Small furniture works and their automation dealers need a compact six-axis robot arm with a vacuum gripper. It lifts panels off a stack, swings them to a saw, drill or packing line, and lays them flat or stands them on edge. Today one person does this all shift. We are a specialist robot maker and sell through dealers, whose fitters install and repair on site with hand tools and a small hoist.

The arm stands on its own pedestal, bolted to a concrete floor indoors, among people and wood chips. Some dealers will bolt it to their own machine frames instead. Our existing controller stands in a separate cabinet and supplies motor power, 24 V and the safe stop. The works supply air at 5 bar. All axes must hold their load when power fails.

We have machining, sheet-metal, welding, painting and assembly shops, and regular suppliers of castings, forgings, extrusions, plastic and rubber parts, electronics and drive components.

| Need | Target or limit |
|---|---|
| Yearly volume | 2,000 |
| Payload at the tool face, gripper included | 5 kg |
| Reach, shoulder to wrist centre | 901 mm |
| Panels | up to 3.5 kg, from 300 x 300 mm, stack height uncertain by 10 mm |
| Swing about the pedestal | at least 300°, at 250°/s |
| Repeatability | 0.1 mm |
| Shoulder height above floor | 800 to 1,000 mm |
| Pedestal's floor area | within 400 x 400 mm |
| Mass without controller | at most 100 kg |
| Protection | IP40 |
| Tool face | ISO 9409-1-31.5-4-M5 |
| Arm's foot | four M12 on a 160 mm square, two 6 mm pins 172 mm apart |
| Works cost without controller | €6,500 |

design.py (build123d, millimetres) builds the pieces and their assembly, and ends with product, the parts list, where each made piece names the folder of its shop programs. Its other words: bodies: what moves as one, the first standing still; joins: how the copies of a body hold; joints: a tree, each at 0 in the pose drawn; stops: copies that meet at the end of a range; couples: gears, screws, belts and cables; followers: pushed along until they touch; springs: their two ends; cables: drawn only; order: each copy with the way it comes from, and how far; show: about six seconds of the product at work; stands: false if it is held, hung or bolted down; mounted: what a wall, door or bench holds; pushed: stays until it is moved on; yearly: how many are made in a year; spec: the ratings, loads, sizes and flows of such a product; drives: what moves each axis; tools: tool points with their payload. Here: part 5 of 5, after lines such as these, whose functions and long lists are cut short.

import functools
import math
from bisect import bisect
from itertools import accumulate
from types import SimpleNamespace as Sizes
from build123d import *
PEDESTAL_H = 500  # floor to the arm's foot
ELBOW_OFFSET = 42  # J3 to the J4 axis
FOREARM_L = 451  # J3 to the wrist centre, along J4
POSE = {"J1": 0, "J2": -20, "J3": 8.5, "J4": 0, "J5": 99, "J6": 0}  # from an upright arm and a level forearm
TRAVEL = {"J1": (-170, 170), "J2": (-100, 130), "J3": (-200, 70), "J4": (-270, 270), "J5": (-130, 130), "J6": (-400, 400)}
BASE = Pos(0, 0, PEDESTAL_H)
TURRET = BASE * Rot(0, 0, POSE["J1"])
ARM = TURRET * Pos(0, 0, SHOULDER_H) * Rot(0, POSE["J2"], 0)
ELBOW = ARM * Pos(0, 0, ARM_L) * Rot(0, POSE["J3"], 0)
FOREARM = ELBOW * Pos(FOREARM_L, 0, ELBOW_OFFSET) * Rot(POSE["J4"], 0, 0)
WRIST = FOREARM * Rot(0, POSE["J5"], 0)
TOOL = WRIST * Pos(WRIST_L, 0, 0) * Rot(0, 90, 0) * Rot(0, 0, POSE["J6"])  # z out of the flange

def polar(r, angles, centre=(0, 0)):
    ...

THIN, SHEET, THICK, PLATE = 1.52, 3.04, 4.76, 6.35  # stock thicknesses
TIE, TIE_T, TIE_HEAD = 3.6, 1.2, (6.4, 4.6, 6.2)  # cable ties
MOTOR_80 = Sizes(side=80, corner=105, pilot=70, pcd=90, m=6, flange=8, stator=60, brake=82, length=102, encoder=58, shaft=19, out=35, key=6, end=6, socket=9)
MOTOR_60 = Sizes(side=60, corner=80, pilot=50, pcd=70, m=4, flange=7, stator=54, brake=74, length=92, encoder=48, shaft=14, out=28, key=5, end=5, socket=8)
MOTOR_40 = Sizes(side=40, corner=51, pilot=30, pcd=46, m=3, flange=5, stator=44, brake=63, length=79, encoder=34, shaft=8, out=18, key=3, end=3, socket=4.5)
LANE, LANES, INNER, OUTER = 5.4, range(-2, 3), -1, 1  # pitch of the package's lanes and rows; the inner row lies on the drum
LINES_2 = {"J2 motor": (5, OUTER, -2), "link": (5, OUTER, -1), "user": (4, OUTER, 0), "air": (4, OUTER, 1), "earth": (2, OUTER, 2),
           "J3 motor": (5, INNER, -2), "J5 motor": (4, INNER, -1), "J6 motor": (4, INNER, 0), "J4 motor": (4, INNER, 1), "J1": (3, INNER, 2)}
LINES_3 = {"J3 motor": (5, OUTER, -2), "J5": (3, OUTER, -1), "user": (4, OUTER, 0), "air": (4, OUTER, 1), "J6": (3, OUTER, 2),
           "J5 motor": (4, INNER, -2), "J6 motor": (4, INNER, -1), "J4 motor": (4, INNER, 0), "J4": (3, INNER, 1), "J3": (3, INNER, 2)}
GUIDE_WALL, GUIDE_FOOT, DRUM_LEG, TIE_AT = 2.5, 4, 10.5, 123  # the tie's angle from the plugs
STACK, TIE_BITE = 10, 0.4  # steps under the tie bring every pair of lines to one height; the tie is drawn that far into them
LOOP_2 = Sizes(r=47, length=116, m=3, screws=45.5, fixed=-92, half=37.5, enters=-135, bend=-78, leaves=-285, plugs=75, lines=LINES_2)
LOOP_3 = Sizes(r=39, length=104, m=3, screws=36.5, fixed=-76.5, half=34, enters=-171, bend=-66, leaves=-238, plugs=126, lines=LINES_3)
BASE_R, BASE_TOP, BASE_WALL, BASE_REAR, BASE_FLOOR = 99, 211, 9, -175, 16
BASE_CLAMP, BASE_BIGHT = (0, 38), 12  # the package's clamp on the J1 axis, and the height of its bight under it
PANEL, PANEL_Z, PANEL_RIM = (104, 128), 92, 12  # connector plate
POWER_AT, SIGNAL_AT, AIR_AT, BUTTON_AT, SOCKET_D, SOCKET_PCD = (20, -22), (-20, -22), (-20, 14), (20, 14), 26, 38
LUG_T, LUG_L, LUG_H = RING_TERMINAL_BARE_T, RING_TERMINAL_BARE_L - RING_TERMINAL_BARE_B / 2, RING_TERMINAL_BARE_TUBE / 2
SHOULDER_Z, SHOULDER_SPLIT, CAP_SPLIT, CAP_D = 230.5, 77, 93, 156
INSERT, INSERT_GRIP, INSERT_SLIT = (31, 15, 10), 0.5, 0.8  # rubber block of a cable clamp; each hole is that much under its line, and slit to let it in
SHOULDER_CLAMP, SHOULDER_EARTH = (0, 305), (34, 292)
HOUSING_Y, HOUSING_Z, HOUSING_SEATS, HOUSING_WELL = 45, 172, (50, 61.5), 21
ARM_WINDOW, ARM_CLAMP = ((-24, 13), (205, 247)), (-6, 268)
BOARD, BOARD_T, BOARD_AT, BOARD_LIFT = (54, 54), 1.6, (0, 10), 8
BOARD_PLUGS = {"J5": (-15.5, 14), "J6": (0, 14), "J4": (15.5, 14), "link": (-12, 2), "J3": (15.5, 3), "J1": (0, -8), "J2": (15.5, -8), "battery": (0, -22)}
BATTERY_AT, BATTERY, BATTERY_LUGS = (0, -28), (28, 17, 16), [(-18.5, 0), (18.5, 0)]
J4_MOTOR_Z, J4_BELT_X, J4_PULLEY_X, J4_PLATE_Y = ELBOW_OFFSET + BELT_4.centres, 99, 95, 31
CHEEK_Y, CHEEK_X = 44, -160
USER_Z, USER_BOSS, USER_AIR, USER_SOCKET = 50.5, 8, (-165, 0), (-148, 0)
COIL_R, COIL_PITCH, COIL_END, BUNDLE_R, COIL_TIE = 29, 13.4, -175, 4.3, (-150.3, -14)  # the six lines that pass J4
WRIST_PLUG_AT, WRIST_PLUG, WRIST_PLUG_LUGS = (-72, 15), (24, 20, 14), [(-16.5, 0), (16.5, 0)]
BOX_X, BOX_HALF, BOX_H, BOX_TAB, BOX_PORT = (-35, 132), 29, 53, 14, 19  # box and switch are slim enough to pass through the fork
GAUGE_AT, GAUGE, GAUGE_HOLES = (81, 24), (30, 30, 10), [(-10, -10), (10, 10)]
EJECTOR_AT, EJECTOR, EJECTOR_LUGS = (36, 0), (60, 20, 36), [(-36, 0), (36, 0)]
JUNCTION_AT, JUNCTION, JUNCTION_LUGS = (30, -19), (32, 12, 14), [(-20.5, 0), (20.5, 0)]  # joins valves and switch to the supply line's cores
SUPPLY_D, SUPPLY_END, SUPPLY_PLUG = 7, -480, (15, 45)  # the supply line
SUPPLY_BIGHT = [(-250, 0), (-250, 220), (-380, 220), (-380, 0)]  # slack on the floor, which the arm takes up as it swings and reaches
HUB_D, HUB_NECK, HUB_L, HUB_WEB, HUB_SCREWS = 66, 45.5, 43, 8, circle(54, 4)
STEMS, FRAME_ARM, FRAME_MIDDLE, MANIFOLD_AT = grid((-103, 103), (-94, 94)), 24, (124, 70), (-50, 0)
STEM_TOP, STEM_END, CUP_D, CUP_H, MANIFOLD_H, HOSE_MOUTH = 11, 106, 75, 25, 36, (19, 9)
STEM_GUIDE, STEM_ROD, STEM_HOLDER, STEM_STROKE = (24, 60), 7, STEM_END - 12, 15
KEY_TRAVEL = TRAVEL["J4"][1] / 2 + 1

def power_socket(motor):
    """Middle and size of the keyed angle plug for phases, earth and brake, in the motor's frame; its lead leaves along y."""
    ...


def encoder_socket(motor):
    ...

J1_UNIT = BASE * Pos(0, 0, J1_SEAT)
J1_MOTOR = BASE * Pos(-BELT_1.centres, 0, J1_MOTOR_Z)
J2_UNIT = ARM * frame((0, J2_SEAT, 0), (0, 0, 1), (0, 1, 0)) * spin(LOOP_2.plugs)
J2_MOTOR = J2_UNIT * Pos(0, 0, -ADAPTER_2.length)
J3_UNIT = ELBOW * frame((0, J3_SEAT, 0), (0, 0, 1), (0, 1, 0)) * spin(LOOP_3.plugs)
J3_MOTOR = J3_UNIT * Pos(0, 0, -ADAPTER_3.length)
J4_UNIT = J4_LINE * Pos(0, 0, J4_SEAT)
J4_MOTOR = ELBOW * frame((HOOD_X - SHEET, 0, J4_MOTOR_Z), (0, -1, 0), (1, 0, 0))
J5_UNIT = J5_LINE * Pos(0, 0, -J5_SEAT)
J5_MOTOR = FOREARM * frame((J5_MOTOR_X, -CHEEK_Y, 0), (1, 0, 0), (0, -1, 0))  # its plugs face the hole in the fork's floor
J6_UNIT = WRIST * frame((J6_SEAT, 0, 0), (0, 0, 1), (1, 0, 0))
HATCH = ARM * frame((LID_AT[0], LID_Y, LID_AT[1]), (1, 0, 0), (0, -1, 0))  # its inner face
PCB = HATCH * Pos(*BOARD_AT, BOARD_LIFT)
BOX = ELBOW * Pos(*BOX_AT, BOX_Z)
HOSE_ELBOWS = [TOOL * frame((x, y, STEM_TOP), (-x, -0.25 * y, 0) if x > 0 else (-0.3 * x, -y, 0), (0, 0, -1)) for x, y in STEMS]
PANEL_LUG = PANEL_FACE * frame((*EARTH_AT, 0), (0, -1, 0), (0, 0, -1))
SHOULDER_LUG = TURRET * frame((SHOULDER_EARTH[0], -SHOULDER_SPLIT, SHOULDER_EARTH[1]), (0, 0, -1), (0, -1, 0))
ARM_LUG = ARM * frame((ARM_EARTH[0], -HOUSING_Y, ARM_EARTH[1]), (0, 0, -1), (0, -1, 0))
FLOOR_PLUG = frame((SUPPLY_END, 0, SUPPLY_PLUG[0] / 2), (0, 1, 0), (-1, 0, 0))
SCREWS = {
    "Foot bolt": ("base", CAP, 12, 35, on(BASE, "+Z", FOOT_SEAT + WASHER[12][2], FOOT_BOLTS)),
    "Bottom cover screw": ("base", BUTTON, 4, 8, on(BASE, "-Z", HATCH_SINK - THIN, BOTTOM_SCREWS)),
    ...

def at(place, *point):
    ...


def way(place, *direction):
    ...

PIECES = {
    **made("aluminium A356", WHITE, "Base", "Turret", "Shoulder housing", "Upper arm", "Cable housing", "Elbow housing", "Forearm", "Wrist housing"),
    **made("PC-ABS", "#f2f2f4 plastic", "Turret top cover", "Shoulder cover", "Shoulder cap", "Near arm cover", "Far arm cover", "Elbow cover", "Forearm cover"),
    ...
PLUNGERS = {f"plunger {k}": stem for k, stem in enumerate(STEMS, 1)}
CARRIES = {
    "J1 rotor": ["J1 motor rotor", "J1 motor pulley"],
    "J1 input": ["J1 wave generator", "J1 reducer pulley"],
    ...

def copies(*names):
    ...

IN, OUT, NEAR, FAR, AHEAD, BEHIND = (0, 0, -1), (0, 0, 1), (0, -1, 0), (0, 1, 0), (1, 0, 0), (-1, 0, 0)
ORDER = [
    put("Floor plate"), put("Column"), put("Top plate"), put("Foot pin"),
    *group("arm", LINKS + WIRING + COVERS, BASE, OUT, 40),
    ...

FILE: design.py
# ---------------------------------------------------------------- cables and hoses
# The main package is two rows of five lanes
# It twists along the J1 axis, between a clamp low in the base and the one in the shoulder.
# It crosses J2 and J3 in a rolling loop, between a clamp on one link and a tie on the next. Six lines pass J4 as a round bundle, which twists along its
# whole length and winds up or opens out in a coil in the forearm. The J6 motor's two leads cross J5 in a flat spiral.
# The PTFE film round the loops and the coil isn't drawn
BEND, STEP = 3.2, 15  # bend radius in cable diameters; degrees between the points of a loop
FRAMES = {"base": BASE, "turret": TURRET, "upper arm": ARM, "elbow": ELBOW, "forearm": FOREARM, "wrist": WRIST, "flange": TOOL}
SHOULDER_LANE, ARM_LANE, TRUNK_Y = -SHOULDER_SPLIT - INSERT[1] / 2, -HOUSING_Y - INSERT[1] / 2, -24
THROUGH_J1 = [("base", 0, 0, 0), ("base", 0, 0, BASE_CLAMP[1] + INSERT[2] / 2), ("turret", 0, 0, 251.5), ("turret", 0, SHOULDER_LANE, 251.5), ("turret", 0, SHOULDER_LANE, SHOULDER_CLAMP[1])]
UP_THE_ARM = [("upper arm", -10, TRUNK_Y, 150), ("upper arm", ARM_CLAMP[0], -20, 195), *(("upper arm", ARM_CLAMP[0], ARM_LANE, z) for z in (245, 283))]
# Stations of the curved stretches: x, y, z and the package's roll.
INTO_J2 = [(0, SHOULDER_LANE, 290, 0), (0, SHOULDER_LANE, 300, 0), (0, SHOULDER_LANE, 311, 0), (-1, -87, 330, 20), (-10, -85, 343, 58), (-37, LOOP_2.fixed, 362, 90)]
OUT_OF_J2 = [(50, -17, 14, -90), (40, -18, 48, -90), (22, -21, 80, -70), (2, -23, 108, -30), (-9, TRUNK_Y, 132, -3), (-10, TRUNK_Y, 139, 0), (-10, TRUNK_Y, 150, 0)]
INTO_J3 = [*((ARM_CLAMP[0], ARM_LANE, ARM_CLAMP[1] + up, 0) for up in (-5, 1, 7)), (-12, -60, 312, 7), (3, -71, 340, 29), (17, -76, 362, 51),
           (10, LOOP_3.fixed, 397, 80), (-7, LOOP_3.fixed, 404, 90)]
OUT_OF_J3 = [(38, -8.5, -24, -90), (50, -2, -5, -94), (60, -3, 29, -77), (69, -2, 36, -90)]
# Service loops: each lead of the board runs past its plug and doubles back, so that the hatch comes out 130 mm and turns over with all plugs in.
SERVICE_LOOPS = {"link": [(-15, -10, 178), (-13, -11, 245), (-17, 24, 245), (-19, 16, 159)],
                 "J1": [(16, -26, 165), (17, -4, 245), (-5, 22, 245), (-5, 22, 149)],
                 "J2": [(22, -12, 150), (22, -2, 238), (10, 22, 238), (10, 22, 149)],
                 "J3": [(7, -14, 165), (9, -4, 98), (0, 16, 98), (0, 14, 160)],
                 "J4": [(-1, -22, 180), (4, -10, 150), (4, -6, 93), (4.5, 16, 93), (4.5, 10, 171)],
                 "J5": [(-27, -8, 170), (-27, -7, 95), (-26.5, 15, 95), (-26.5, 14, 171)],
                 "J6": [(-7, -8, 170), (-9, -7, 95), (-11, 15, 95), (-11, 14, 171)]}
INTO_COIL = [(-246, 0, 0, -90), (-243, 0, 0, -90), *((x, *polar(r, [angle])[0], -90) for x, r, angle in ((-227, 4.5, 195), (-214, 15, 225), (-204.5, 23.5, 272), (-199, 28, 320)))]
COIL = [(COIL_END - COIL_PITCH * back / 360, *polar(COIL_R, [180 - back])[0], -90) for back in range(540, -1, -30)]
OUT_OF_COIL = [(x, *polar(COIL_R, [angle])[0], roll) for x, angle, roll in ((-172, 215, -95), (-165, 250, -115), (-157, 280, -140))] \
    + [(COIL_TIE[0] - 1.5, COIL_R - 8, COIL_TIE[1] - 13, -165), (COIL_TIE[0], COIL_R + 0.5, COIL_TIE[1], -180), (COIL_TIE[0], COIL_R + 1, COIL_TIE[1] + 6, -180)]
SPIRAL_R, SPIRAL_Y = (25.5, 20), (55, 58.2)
CURL = [(17.5, 40, 0), (14, 80, 0.5), (10, 125, 2), (6.8, 170, 6), (4.8, 210, 11.5), (3.8, 245, 18)]  # radius, further angle and drop, into the cable bush


def run(body, *points, place=None, smooth=False):
    """Corners of straight runs, or points that a curve passes through."""
    return [(body, Vector(at(place or FRAMES[body], *p)), smooth) for p in points]


def curve(body, *points, place=None):
    return run(body, *points, place=place, smooth=True)


def heading(a, b):
    """Along the arc through the ends of two legs, where they meet."""
    return (a / a.dot(a) + b / b.dot(b)).normalized()


def cable(d, finish, corners, sweep=BEND):
    """A cable with an arc at each corner."""
    def stop(body, point, ahead):
        return [body, [round(v, 2) for v in point], [round(v, 4) for v in ahead]]

    legs = [b[1] - a[1] for a, b in zip(corners, corners[1:])]
    halves = [0, *(0 if corner[2] else math.tan(math.radians(a.get_angle(b) / 2)) for a, b, corner in zip(legs, legs[1:], corners[1:])), 0]
    through = [stop(*corners[0][:2], legs[0].normalized())]
    for k, (body, point, _) in enumerate(corners[1:-1], 1):
        a, b = legs[k - 1].normalized(), legs[k].normalized()
        room = min(legs[n].length / (halves[n] + halves[n + 1] + 1e-6) for n in (k - 1, k))
        back = min(max(sweep * d * halves[k], 4), 0.9 * room * halves[k])
        through += [stop(body, point - a * back, a), stop(body, point + b * back, b)] if halves[k] > 0.01 else [stop(body, point, heading(legs[k - 1], legs[k]))]
    return {"d": d, "finish": finish, "through": [*through, stop(*corners[-1][:2], legs[-1].normalized())]}


def lane(stations, row, k):
    """The corners of one lane of the flat package, between the first and the last station."""
    normals, corners = [Vector(0, b[3] - a[3], a[2] - b[2]).normalized() for a, b in zip(stations, stations[1:])], []
    for (body, x, y, z), a, b in zip(stations[1:], normals, normals[1:]):
        corners += run(body, tuple(Vector(x + k * LANE, y, z) + (a + b) * (row * LANE / 2 / (1 + a.dot(b)))))
    return corners


def strand(body, stations, across, out, about=(0, 1, 0)):
    """One line of a package that curves and rolls, between the first and the last station."""
    middles, points = [Vector(station[:3]) for station in stations], []
    for before, middle, after, station in zip(middles, middles[1:], middles[2:], stations[1:]):
        ahead = heading(middle - before, after - middle)
        side = Vector(about).cross(ahead).normalized().rotate(Axis((0, 0, 0), ahead), station[3])
        points.append(tuple(middle + side * across + ahead.cross(side) * out))
    return curve(body, *points)


def flat(body, stations, row, k):
    return strand(body, stations, k * LANE, row * LANE / 2)


def between(first, last):
    count = max(round(abs(last - first) / STEP), 1)
    return [first + (last - first) * n / count for n in range(count + 1)]


def u_turn(half, r, n=8):
    """Points (along, across) of a U on a drum of radius r. It is longer than a half circle, so that the line bends evenly, the drum's own curve included."""
    radius = half / (1 + 0.12 * (half / r) ** 2)
    turns = [math.pi * (i + 0.5) / n for i in range(n)]
    points = list(accumulate(Vector(math.cos(t), math.sin(t)) / math.sqrt(1 - (radius / r) ** 2 * math.cos(t) ** 4) for t in turns))
    return [tuple(p * (2 * half / points[-1].Y))[:2] for p in points[:-1]]


def rolling_loop(loop, axis, links, name, to_motor=False):
    """Round the drum, back through the U to the tie, and on to the way out, unless it ends at this motor."""
    d, row, k = loop.lines[name]
    r = loop.r + STACK - d / 2 - sum(size for size, other, lane in loop.lines.values() if lane == k and other > row)
    u, tie = loop.half - k * LANE, loop.plugs + TIE_AT - 360
    bend, middle = loop.bend - POSE[axis] / 2, loop.fixed + loop.half
    fixed = [(angle, middle - u) for angle in between(loop.enters - POSE[axis], bend)]
    turning = [(bend + math.degrees(along / r), middle - u + across) for along, across in u_turn(u, r)]
    moving = [(angle, middle + u) for angle in between(bend, tie) + ([] if to_motor else between(tie, loop.leaves)[1:])]
    return [stop for body, part in zip(links, (fixed + turning[:4], turning[4:] + moving))
            for stop in curve(body, *((x, y, z) for angle, y in part for z, x in polar(r, [angle])), place=FRAMES[links[1]])]


def through_j2(name, to_motor=False):
    _, row, k = LINES_2[name]
    way = lane(THROUGH_J1, row, k) + flat("turret", INTO_J2, row, k) + rolling_loop(LOOP_2, "J2", ("turret", "upper arm"), name, to_motor)
    return way if to_motor else way + flat("upper arm", OUT_OF_J2, row, k)


def through_j3(name, onward=0):
    """With that many stations of the way out; with none, it ends at the J3 motor."""
    _, row, k = LINES_3[name]
    way = lane(UP_THE_ARM, row, k) + flat("upper arm", INTO_J3, row, k) + rolling_loop(LOOP_3, "J3", ("upper arm", "elbow"), name, not onward)
    return way + flat("elbow", OUT_OF_J3, row, k)[:onward]


def through_j4(name, angle):
    """On from J3, at its angle in the round bundle, to the tie after the coil."""
    across, out = polar(BUNDLE_R, [angle])[0]
    sleeve = run("elbow", (J4_PULLEY_X - 5, -across, ELBOW_OFFSET - out), (FOREARM_L + INTO_COIL[0][0], -across, ELBOW_OFFSET - out))
    return through_j3(name, 2) + sleeve + strand("forearm", INTO_COIL + COIL + OUT_OF_COIL, across, out, AHEAD)


def round_motor(body, motor, *points):
    """Radius, angle from the plugs, and z in the motor's frame."""
    return curve(body, *((*polar(r, [angle])[0], z) for r, angle, z in points), place=motor)


def round_j5(y, turn_by, lead_in):
    """From the wrist connector along the spiral, and down through the cable bush."""
    spiral = [(SPIRAL_R[0] + (SPIRAL_R[1] - SPIRAL_R[0]) * angle / turn_by, angle, 0) for angle in between(0, turn_by)]
    spiral += [(r, turn_by + angle, drop * (y - CHEEK_Y) / (SPIRAL_Y[0] - CHEEK_Y)) for r, angle, drop in CURL]
    points = [*lead_in, *((x, y - drop, z) for r, angle, drop in spiral for x, z in polar(r, [angle - 90]))]
    return curve("forearm", *points[:-len(CURL)]) + curve("wrist", *points[-len(CURL):], place=FOREARM)


def into_plug(body, place, socket, side, *approach, up=0):
    """Into the side of a motor's angle plug; the approach is in the motor's frame."""
    (x, _, z), size = socket
    return run(body, *approach, (x + up, side * size[1] / 2, z), place=place)


def to_base_clamp(side, name, high):
    """Past that side of the J1 motor, and down in a bight to its lane under the clamp; a line for the farther row takes the outside of the bight."""
    _, row, k = LINES_2[name]
    x, beside, low = k * LANE, 47 * side, BASE_BIGHT + row * side * LANE / 2
    y = beside + (side - row) * LANE / 2
    return run("base", (-122, beside, high), (x, y, high), (x, y, low), (x, row * LANE / 2, low))


def from_panel(start, side, name, high):
    """From the back of a socket to the clamp in the base."""
    y, z = -start[0], PANEL_Z + start[1]
    return run("base", (BASE_REAR + 12 - SHEET, y, z), (-150, y, z)) + to_base_clamp(side, name, high)


def in_socket(centre, k):
    return (centre[0], centre[1] + k * LANE * 0.9)


def power_head(name, level, to_motor=False):
    return from_panel(in_socket(POWER_AT, level), -1, name, PANEL_Z + POWER_AT[1] + level * LANE) + through_j2(name, to_motor)


def signal_head(name, start, level):
    return from_panel(start, 1, name, PANEL_Z + SIGNAL_AT[1] + 2 * level * LANE) + through_j2(name)


def to_board(plug):
    """From the trunk, through a service loop, to a plug on the measurement board."""
    return run("upper arm", *SERVICE_LOOPS[plug]) + run("upper arm", (*BOARD_PLUGS[plug], BOARD_T + 6), place=PCB)


def from_board(plug):
    return to_board(plug)[::-1]


def to_junction(socket, high, *start):
    """In the vacuum box, down into one of the connector's four sockets."""
    x, y = JUNCTION_AT[0] + (socket - 1.5) * JUNCTION[0] / 4, JUNCTION_AT[1]
    return run("elbow", *(start or [(x, -EJECTOR[1] / 2, high)]), (x, y, high), (x, y, THIN + JUNCTION[2]), place=BOX)


def off_lug(body, lug, reach):
    return run(body, (LUG_L, 0, LUG_H), (LUG_L + reach, 0, LUG_H), place=lug)


def button_lead(pin, pole):
    y, z = -BUTTON_AT[0] + pin, PANEL_Z + BUTTON_AT[1]
    return cable(1.6, BLACK, run("base", (BASE_REAR + 18 - SHEET, y, z), (-151, y, z), (-151, *pole), (BASE_REAR + 12 - SHEET, *pole)))


def battery_lead(x, finish):
    y = BOARD_PLUGS["battery"][1]
    return cable(1.4, finish, run("upper arm", (x, BATTERY_AT[1] - 2, BATTERY[2]), (x, BATTERY_AT[1] - 2, 28), place=HATCH) + run("upper arm", (x, y, 28 - BOARD_LIFT), (x, y, BOARD_T + 6), place=PCB))


def band(line, d, leg, along):
    """A tie round an outside line, which moves with it."""
    (body, start, _), (_, end, _) = line[leg:leg + 2]
    middle = start + (end - start) * along
    return cable(d + 2 * TIE_T, "white plastic", [(body, middle + (end - start).normalized() * side * TIE / 2, False) for side in (-1, 1)])


def cup_hose(plunger, elbow, x, y):
    """From the manifold to a stem, with slack for the plunger's stroke."""
    side, high = math.copysign(1, y), HUB_L - MANIFOLD_H + (8 if x < 0 else 20)
    middle = [(MANIFOLD_AT[0], 54 * side, high)] if x < 0 else [(MANIFOLD_AT[0], 44 * side, high), (10, 58 * side, HUB_L - 8)]
    ends = run(plunger, (HOSE_MOUTH[0] + (26 if x < 0 else 16), 0, HOSE_MOUTH[1]), (HOSE_MOUTH[0], 0, HOSE_MOUTH[1]), place=elbow)
    return cable(4, PALE, run("flange", (MANIFOLD_AT[0], 17 * side, high), *middle) + ends, 12)


EARTH = "#a8c020 plastic"
ORANGE, GREEN, BLACK, BLUE, PALE = "#e07020 plastic", "#30a050 plastic", "black rubber", "#3070d0 plastic", "#dcdcd8 plastic"
CONNECTOR_Y, CONNECTOR_X = CHEEK_Y + 9, (WRIST_PLUG_AT[0] - WRIST_PLUG[1] / 2, WRIST_PLUG_AT[0] + WRIST_PLUG[1] / 2)
ON_THE_FLOOR, JACKET_END = SUPPLY_D / 2 - PEDESTAL_H, (BOX_X[0] + 14, 0, BOX_PORT)
SUPPLY_WAY = run("upper arm", (-118, 0, 505), (-155, 0, 396), (-212, 0, 240)) + run("turret", (-243, 0, 426), (-228, 0, 288)) \
    + run("base", (-237, 0, 158), *((x, y, ON_THE_FLOOR) for x, y in SUPPLY_BIGHT), (SUPPLY_END + 40, 0, ON_THE_FLOOR))
VACUUM_WAY = run("elbow", (EJECTOR_AT[0] + EJECTOR[0] / 2, 0, BOX_PORT), (BOX_X[1] + 20, 0, BOX_PORT), (205, 0, BOX_PORT), place=BOX) \
    + run("forearm", (-135, 28, 172), (-88, 62, 135), (-86, 78, 20), (-90, 78, -60)) \
    + run("flange", (-5, 58, -14), (MANIFOLD_AT[0] - 2, 30, -24), (*MANIFOLD_AT, -22), (*MANIFOLD_AT, HUB_L - MANIFOLD_H + 8))
CABLES = [
    # Phases, earth and brake, J1 to J6; the J6 motor's own lead from the wrist connector.
    cable(5, ORANGE, run("base", (BASE_REAR + 12 - SHEET, -POWER_AT[0] - 6, 63), (-153, -POWER_AT[0] - 6, 63), (-126, -47, 53))
          + into_plug("base", J1_MOTOR, power_socket(MOTOR_80), -1, (44.5, -47, -61), (44.5, -20, -54))),
    cable(5, ORANGE, power_head("J2 motor", -2, True) + round_motor("upper arm", J2_MOTOR, (56.5, 108, -17.5), (60.5, 92, -23), (61, 76, -35), (60, 60, -46), (55, 44, -52.5))
          + into_plug("upper arm", J2_MOTOR, power_socket(MOTOR_80), 1, (44.5, 24, -54))),
    cable(5, ORANGE, power_head("J3 motor", -1) + curve("upper arm", (-20, -20, 168)) + through_j3("J3 motor")
          + round_motor("elbow", J3_MOTOR, (48.5, 107, -13), (52.5, 90, -19), (53, 74, -29), (51, 58, -40), (47, 43, -46.5))
          + into_plug("elbow", J3_MOTOR, power_socket(MOTOR_60), 1, (36.5, 17, -48), up=1.5)),
    cable(4, ORANGE, power_head("J4 motor", 2) + through_j3("J4 motor", 1) + curve("elbow", (53, -8, 25)) + into_plug("elbow", J4_MOTOR, power_socket(MOTOR_40), 1, (22.25, 24, -38))),
    cable(4, ORANGE, power_head("J5 motor", 0) + through_j4("J5 motor", 240) + run("forearm", (-147, 24, 24)) + into_plug("forearm", J5_MOTOR, power_socket(MOTOR_40), 1, (22.25, 24, -38))),
    cable(4, ORANGE, power_head("J6 motor", 1) + through_j4("J6 motor", 300) + run("forearm", (-146, 31.5, 10), (-112, CONNECTOR_Y, 10), (CONNECTOR_X[0], CONNECTOR_Y, 10))),
    cable(3, ORANGE, round_j5(SPIRAL_Y[0], 440, [(CONNECTOR_X[1], SPIRAL_Y[0], 10), (-58, SPIRAL_Y[0], 9), (-43, SPIRAL_Y[0], -4), (-24, SPIRAL_Y[0], -20)]) + run("wrist", (3.5, 24.5, 0))),
    # Earth: from the power socket to the connector plate, through J1 to the turret, and through J2 to the upper arm.
    cable(2, EARTH, off_lug("base", PANEL_LUG, 9) + run("base", (-156, -31, 117), (-156, -28, 74), (BASE_REAR + 12 - SHEET, -28, 74))),
    cable(2, EARTH, off_lug("base", PANEL_LUG, 9) + run("base", (-150, 33, 110)) + to_base_clamp(1, "earth", PANEL_Z)
          + lane(THROUGH_J1, OUTER, 2)[:2] + run("turret", (2 * LANE, -81, 254), (SHOULDER_EARTH[0], -81, 260)) + off_lug("turret", SHOULDER_LUG, 6)[::-1]),
    cable(2, EARTH, off_lug("turret", SHOULDER_LUG, 12) + run("turret", (2 * LANE, SHOULDER_LANE + LANE / 2, 266)) + through_j2("earth")[3:-2]
          + curve("upper arm", (9, -21, 150)) + run("upper arm", (10.5, -24, 195), (10, -47, 217)) + off_lug("upper arm", ARM_LUG, 9)[::-1]),
    # Encoders, J1 to J6, to the measurement board; the J6 motor's own lead; the board's link to the signal socket; its battery.
    cable(3, GREEN, into_plug("base", J1_MOTOR, encoder_socket(MOTOR_80), -1, (32.5, -28, -87))[::-1] + run("base", (2 * LANE, -28, 21), (2 * LANE, -LANE / 2, 21))
          + through_j2("J1") + to_board("J1")),
    cable(3, GREEN, into_plug("upper arm", J2_MOTOR, encoder_socket(MOTOR_80), -1, (44, -22, -56), (42, -23, -68), (34, -23, -88))[::-1]
          + run("upper arm", (38, -42, 62), (26, -38, 100)) + to_board("J2")),
    cable(3, GREEN, from_board("J3") + through_j3("J3") + round_motor("elbow", J3_MOTOR, (43, 104, -37), (41.5, 84, -45), (41.5, 64, -54), (42, 44, -61))
          + into_plug("elbow", J3_MOTOR, encoder_socket(MOTOR_60), 1, (36, 19, -66), (28, 18, -79))),
    cable(3, GREEN, from_board("J4") + through_j3("J4", 1) + curve("elbow", (55, -16, 22), (43, -28, 46))
          + into_plug("elbow", J4_MOTOR, encoder_socket(MOTOR_40), 1, (18.25, 21, -68))),
    cable(3, GREEN, from_board("J5") + through_j4("J5", 180) + run("forearm", (-151, 20, 30))
          + into_plug("forearm", J5_MOTOR, encoder_socket(MOTOR_40), 1, (18.25, 30, -68))),
    cable(3, GREEN, from_board("J6") + through_j4("J6", 0) + run("forearm", (-149.5, 33, 16), (-135, 38, 19), (-112, CONNECTOR_Y, 20), (CONNECTOR_X[0], CONNECTOR_Y, 20))),
    cable(3, GREEN, round_j5(SPIRAL_Y[1], 560, [(CONNECTOR_X[1], SPIRAL_Y[0], 20), (-57, SPIRAL_Y[0], 19), (-41, 57.5, 1), (-23, SPIRAL_Y[1], -20)]) + run("wrist", (-3, 22.5, 2), (-23, 22, 0))),
    cable(5, GREEN, signal_head("link", in_socket(SIGNAL_AT, -1), -2) + to_board("link")),
    battery_lead(-1, "red plastic"), battery_lead(1, BLACK),
    # Brake release button: the controller's brake output, the rail to the brakes, and the unswitched 24 V.
    button_lead(0, (-14, 79)), button_lead(2.5, (-11, 75)), button_lead(-2.5, (-25.5, 79)),
    # User signals and user air to the forearm.
    cable(4, BLACK, signal_head("user", in_socket(SIGNAL_AT, 0.2), -1) + through_j4("user", 120) + run("forearm", (-154.5, 28, -3), (*USER_SOCKET, 30), (*USER_SOCKET, USER_Z - USER_BOSS))),
    cable(4, BLUE, signal_head("air", AIR_AT, 0) + through_j4("air", 60) + run("forearm", (-154.5, 32.5, -2), (*USER_AIR, 22), (*USER_AIR, USER_Z))),
    # One hybrid line hangs behind the arm, with the air tube and five cores of the vacuum box; they part where its jacket ends, in the box and on the floor.
    cable(SUPPLY_D, BLACK, run("elbow", JACKET_END, (BOX_X[0] - 20, 0, BOX_PORT), (-92, 0, BOX_PORT), place=BOX) + SUPPLY_WAY, 12),
    *[band(SUPPLY_WAY, SUPPLY_D, leg, along) for leg, along in ((0, 0.45), (1, 0.4), (3, 0.15), (4, 0.5))],
    cable(4, BLUE, run("elbow", JACKET_END, (EJECTOR_AT[0] - EJECTOR[0] / 2, 0, BOX_PORT), place=BOX)),
    cable(3, BLACK, to_junction(0, 32, JACKET_END, (-14, 0, BOX_PORT), (-2, JUNCTION_AT[1], 32))),
    cable(3, BLACK, SUPPLY_WAY[-1:] + run("base", (0, 0, -15), (0, 0, 0), place=FLOOR_PLUG)),
    cable(4, BLUE, SUPPLY_WAY[-1:] + run("base", (SUPPLY_END + 30, 0, ON_THE_FLOOR), (SUPPLY_END - 30, 35, 2 - PEDESTAL_H))),
    # In the box: the leads of the two valves; the switch's three-core lead and its sensing hose, both long enough to lift the lid.
    cable(2, BLACK, to_junction(1, 28)), cable(2, BLACK, to_junction(2, 28)),
    cable(2.5, BLACK, to_junction(3, 45, (GAUGE_AT[0] - 2, 9 - BOX_HALF, GAUGE_AT[1]), (GAUGE_AT[0] - 2, -13, GAUGE_AT[1]), (GAUGE_AT[0] - 4, -12, 45))),
    cable(3, BLUE, run("elbow", (EJECTOR_AT[0] + EJECTOR[0] / 2, 0, 30), (78, 0, 32), (118, -4, 42), (118, 22, 38), (GAUGE_AT[0] + 2, 22, 32), (GAUGE_AT[0] + 2, 9 - BOX_HALF, GAUGE_AT[1]), place=BOX)),
    # Vacuum: from the ejector in an arc past the far side of the forearm to the manifold, and on to each cup.
    cable(6, PALE, VACUUM_WAY, 12), band(VACUUM_WAY, 6, 2, 0.55), band(VACUUM_WAY, 6, 4, 0.5),
    *[cup_hose(plunger, elbow, *stem) for elbow, (plunger, stem) in zip(HOSE_ELBOWS, PLUNGERS.items())],
]


# ---------------------------------------------------------------- axes and drives
def hinge(name, parent, child, place, direction, limits=None):
    joint = {"name": name, "type": "hinge", "on": parent, "moves": child, "at": at(place, 0, 0, 0), "axis": way(place, *direction)}
    return joint | ({"range": [v - POSE[name] for v in limits]} if limits else {})


def geared(follows, axis, ratio, output):
    return {"follows": follows, "drive": axis, "ratio": ratio, "between": [f"{axis} wave generator-1", f"{axis} {output}-1"], "unit": True}


def belted(axis, pulleys):
    return {"follows": f"{axis} rotor", "drive": f"{axis} input", "between": pulleys, "belt": f"{axis} belt-1"}


def drive(axis, rated, peak, speed):
    return {"joint": axis, "by": [f"{axis} motor stator-1", f"{axis} motor rotor-1"], "rated": rated, "peak": peak, "speed": speed, "brake": True}


product = {
    "name": "Six-axis small industrial arm with vacuum gripper",
    "yearly": 2000,
    "pieces": PIECES,
    "bodies": {"base": copies("Floor plate", "Base"),
               **{name: copies(*pieces, *(s for s, entry in SCREWS.items() if entry[0] == name)) for name, pieces in CARRIES.items()}},
    "joins": [["Column-1", "Floor plate-1", "weld"], ["Column-1", "Top plate-1", "weld"],  # MIG fillets all round
              *[[pin, f"{seat}-1", "press"] for name, seat in (("Foot pin", "Top plate"), ("Shoulder dowel", "Turret"), ("Arm dowel", "Upper arm")) for pin in copies(name)],
              *[[f"{a}-1", f"{b}-1", "press"] for a, b in (
                  ("Tool pin", "Tool flange"), ("J1 sealing ring", "Base"), ("J4 bearing inner ring", "J4 shaft"), ("J4 shaft seal", "Extender"),
                  ("Wrist bearing inner ring", "Trunnion"), ("J4 seal track", "J4 shaft"), ("Forearm dowel", "Forearm"))],
              *[[pad, f"{link}-1", "glue"] for axis, link in (("J1", "Base"), ("J2", "Turret"), ("J3", "Upper arm"), ("J5", "Wrist housing")) for pad in copies(f"{axis} buffer")],
              ["Drum tie-1", "J2 cable drum-1", "tie"], ["Drum tie-2", "J3 cable drum-1", "tie"], ["Coil tie-1", "Forearm-1", "tie"],
              *[[nut, "Box tray-1", "press"] for nut in copies("Clinch nut")],
              ["Hole plug-1", "Forearm-1", "snap"], ["Cable bush-1", "Trunnion-1", "snap"],
              ["J2 felt ring-1", "Upper arm-1", "glue"], ["J3 felt ring-1", "Elbow housing-1", "glue"],
              *[[foam, "Box lid-1", "glue"] for foam in copies("Lid foam")]],

    "joints": [hinge("J1", "base", "turret", J1_UNIT, OUT, TRAVEL["J1"]), hinge("J2", "turret", "upper arm", ARM, FAR, TRAVEL["J2"]),
               hinge("J3", "upper arm", "elbow", ELBOW, FAR, TRAVEL["J3"]), hinge("J4", "elbow", "forearm", J4_UNIT, OUT, TRAVEL["J4"]),
               hinge("J5", "forearm", "wrist", WRIST, FAR, TRAVEL["J5"]), hinge("J6", "wrist", "flange", TOOL, OUT, TRAVEL["J6"]),
               hinge("J1 input", "base", "J1 input", J1_UNIT, OUT), hinge("J1 rotor", "base", "J1 rotor", J1_MOTOR, OUT),
               hinge("J2 rotor", "upper arm", "J2 rotor", J2_UNIT, OUT), hinge("J3 rotor", "elbow", "J3 rotor", J3_UNIT, OUT),
               hinge("J4 input", "elbow", "J4 input", J4_UNIT, OUT), hinge("J4 rotor", "elbow", "J4 rotor", J4_MOTOR, OUT),
               hinge("J5 input", "forearm", "J5 input", J5_UNIT, OUT), hinge("J5 rotor", "forearm", "J5 rotor", J5_MOTOR, IN),
               hinge("J6 rotor", "wrist", "J6 rotor", J6_UNIT, OUT), hinge("J4 key", "elbow", "J4 key", J4_UNIT, OUT) | {"range": [-KEY_TRAVEL, KEY_TRAVEL]},
               *[{"name": name, "type": "slide", "on": "flange", "moves": name, "at": at(TOOL, *stem, HUB_L), "axis": way(TOOL, *IN), "range": [0, STEM_STROKE]} for name, stem in PLUNGERS.items()]],
    "stops": [{"joint": name, "at": end, "between": [f"Cup stem-{k}", f"Stem guide-{k}"]} for k, name in enumerate(PLUNGERS, 1) for end in (0, STEM_STROKE)],
    "springs": [{"copy": f"Stem spring-{k}", "from": ["flange", at(TOOL, *stem, STEM_GUIDE[1])], "to": [name, at(TOOL, *stem, STEM_HOLDER)]} for k, (name, stem) in enumerate(PLUNGERS.items(), 1)],
    "followers": [{"joint": "J4 key", "between": ["J4 stop key-1", "Forearm-1"], "pushed": True}],
    "couples": [geared("J1 input", "J1", -100, "reducer output"), belted("J1", ["J1 motor pulley-1", "J1 reducer pulley-1"]),
                geared("J2 rotor", "J2", 120, "flexspline"), geared("J3 rotor", "J3", 100, "flexspline"),
                geared("J4 input", "J4", -50, "reducer output"), belted("J4", ["J4 motor pulley-1", "J4 reducer pulley-1"]),
                geared("J5 input", "J5", -80, "flexspline"), belted("J5", ["J5 pulley-1", "J5 pulley-2"]), geared("J6 rotor", "J6", -50, "flexspline")],
    "drives": [drive("J1", 137, 333, 288), drive("J2", 178, 459, 240), drive("J3", 87, 204, 300), drive("J4", 16, 34, 400), drive("J5", 15, 35, 405), drive("J6", 5.4, 16, 600)],
    "tools": [{"on": "Tool flange-1", "at": at(TOOL, 0, 0, 0), "payload_kg": 5}],
    # Supply: six servo drives, the 24 V and 5 V supplies and the two-channel stop circuit stand in the controller's cabinet; its stop removes torque and drops all brakes.
    #   200 V three-phase from each drive, through the power socket: J1 and J2 4.4 A (13 A peak) and J3 2.6 A (8 A) on 0.5 mm2 ETFE cores, J4 to J6 1 A (3 A, 0.25 mm2); one cable a motor, with earth.
    #   Earth from the power socket to the bolt on the connector plate, and on by wire to the turret and the upper arm; elbow, forearm and wrist are earthed
    #     by the earth cores of their motors, through bare adapters and plates on unpainted seats.
    #   Brakes, 24 V 2.5 A, two cores in each motor cable: the rail comes from the common contact of the release button. At rest the button joins it to the controller's brake output;
    #     pressed, to a second 24 V pole of the power socket, which no stop switches off. It frees all six axes, so the arm is slung first.
    #   Encoders: each has an RS-485 pair of its own to its drive, 2.5 Mbit/s, straight across the measurement board and through the link cable and the signal socket.
    #   5 V 1 A through the signal socket and the link cable to the board, and through a fuse each to the six encoders.
    #   3.6 V from the backup battery, through the board, to the encoders' turn counters.
    #   24 V 1 A user signals and 5 bar user air, from the connector plate to the socket and union on the forearm.
    #   24 V 0.3 A from the controller's I/O and 5 bar from the cell, through the black supply line. Its five 0.14 mm2 cores run from the supply plug to the box connector:
    #     pin 1, 24 V to the vacuum switch; pin 3, 0 V to switch and valves; pin 2, output DO1 to the supply valve; pin 5, output DO2 to the blow-off valve;
    #     pin 4, the vacuum switch's PNP output back to input DI1. The arm lifts only once DI1 is on, and stops if it drops.
    #   The supply valve makes vacuum, which the pale hose takes to the manifold and four cups; the blow-off valve lets air in behind the check valve, and the work drops.
    # After a lost turn count or a new zero the controller allows only teaching speed, until the zero notches have been checked.
    # While the cell's vacuum gear is fitted, the controller's soft limits keep J3 above -135 for the hanging supply line, J4 within 90 and J6 within 180 for the hose, and J5 within 100 while J6 turns.
    "cables": CABLES,
    "order": ORDER,
    "show": [{"move": {"J1": -85, "J2": 50, "J3": 10, "J5": -57.5}, "seconds": 1.3}, {"move": {"J2": 30, "J3": -5, "J5": -22.5}, "seconds": 0.7},
             {"move": {"J1": 85, "J6": 90}, "seconds": 1.4}, {"move": {"J2": 45, "J3": -25, "J4": 90, "J5": -45}, "seconds": 1.1},
             {"move": {"J1": 30, "J2": 20, "J3": -10, "J4": 0, "J5": -25, "J6": 0}, "seconds": 1.1}, {"move": {"J1": 0, "J2": 0, "J3": 0, "J5": 0}, "seconds": 0.8}],
    "stands": False,
    "mounted": ["Floor plate-1"],  # by four M16 floor anchors
    # with its cables, grease and paint; the pedestal (29 kg), vacuum box and gripper (2 kg) are estimates.
    "spec": {"grams": 85000, "ip": 40, "mates": [["Tool flange-1", "PCD 31.5"]],
             "flows": [{"of": "air", "bar": 0.8, "in": at(TOOL, *stem, STEM_END + 12), "out": at(elbow, HOSE_MOUTH[0] - 4, 0, HOSE_MOUTH[1]), "bore": 2}  # vacuum, from cup to hose
                       for stem, elbow in zip(STEMS, HOSE_ELBOWS)]},
}
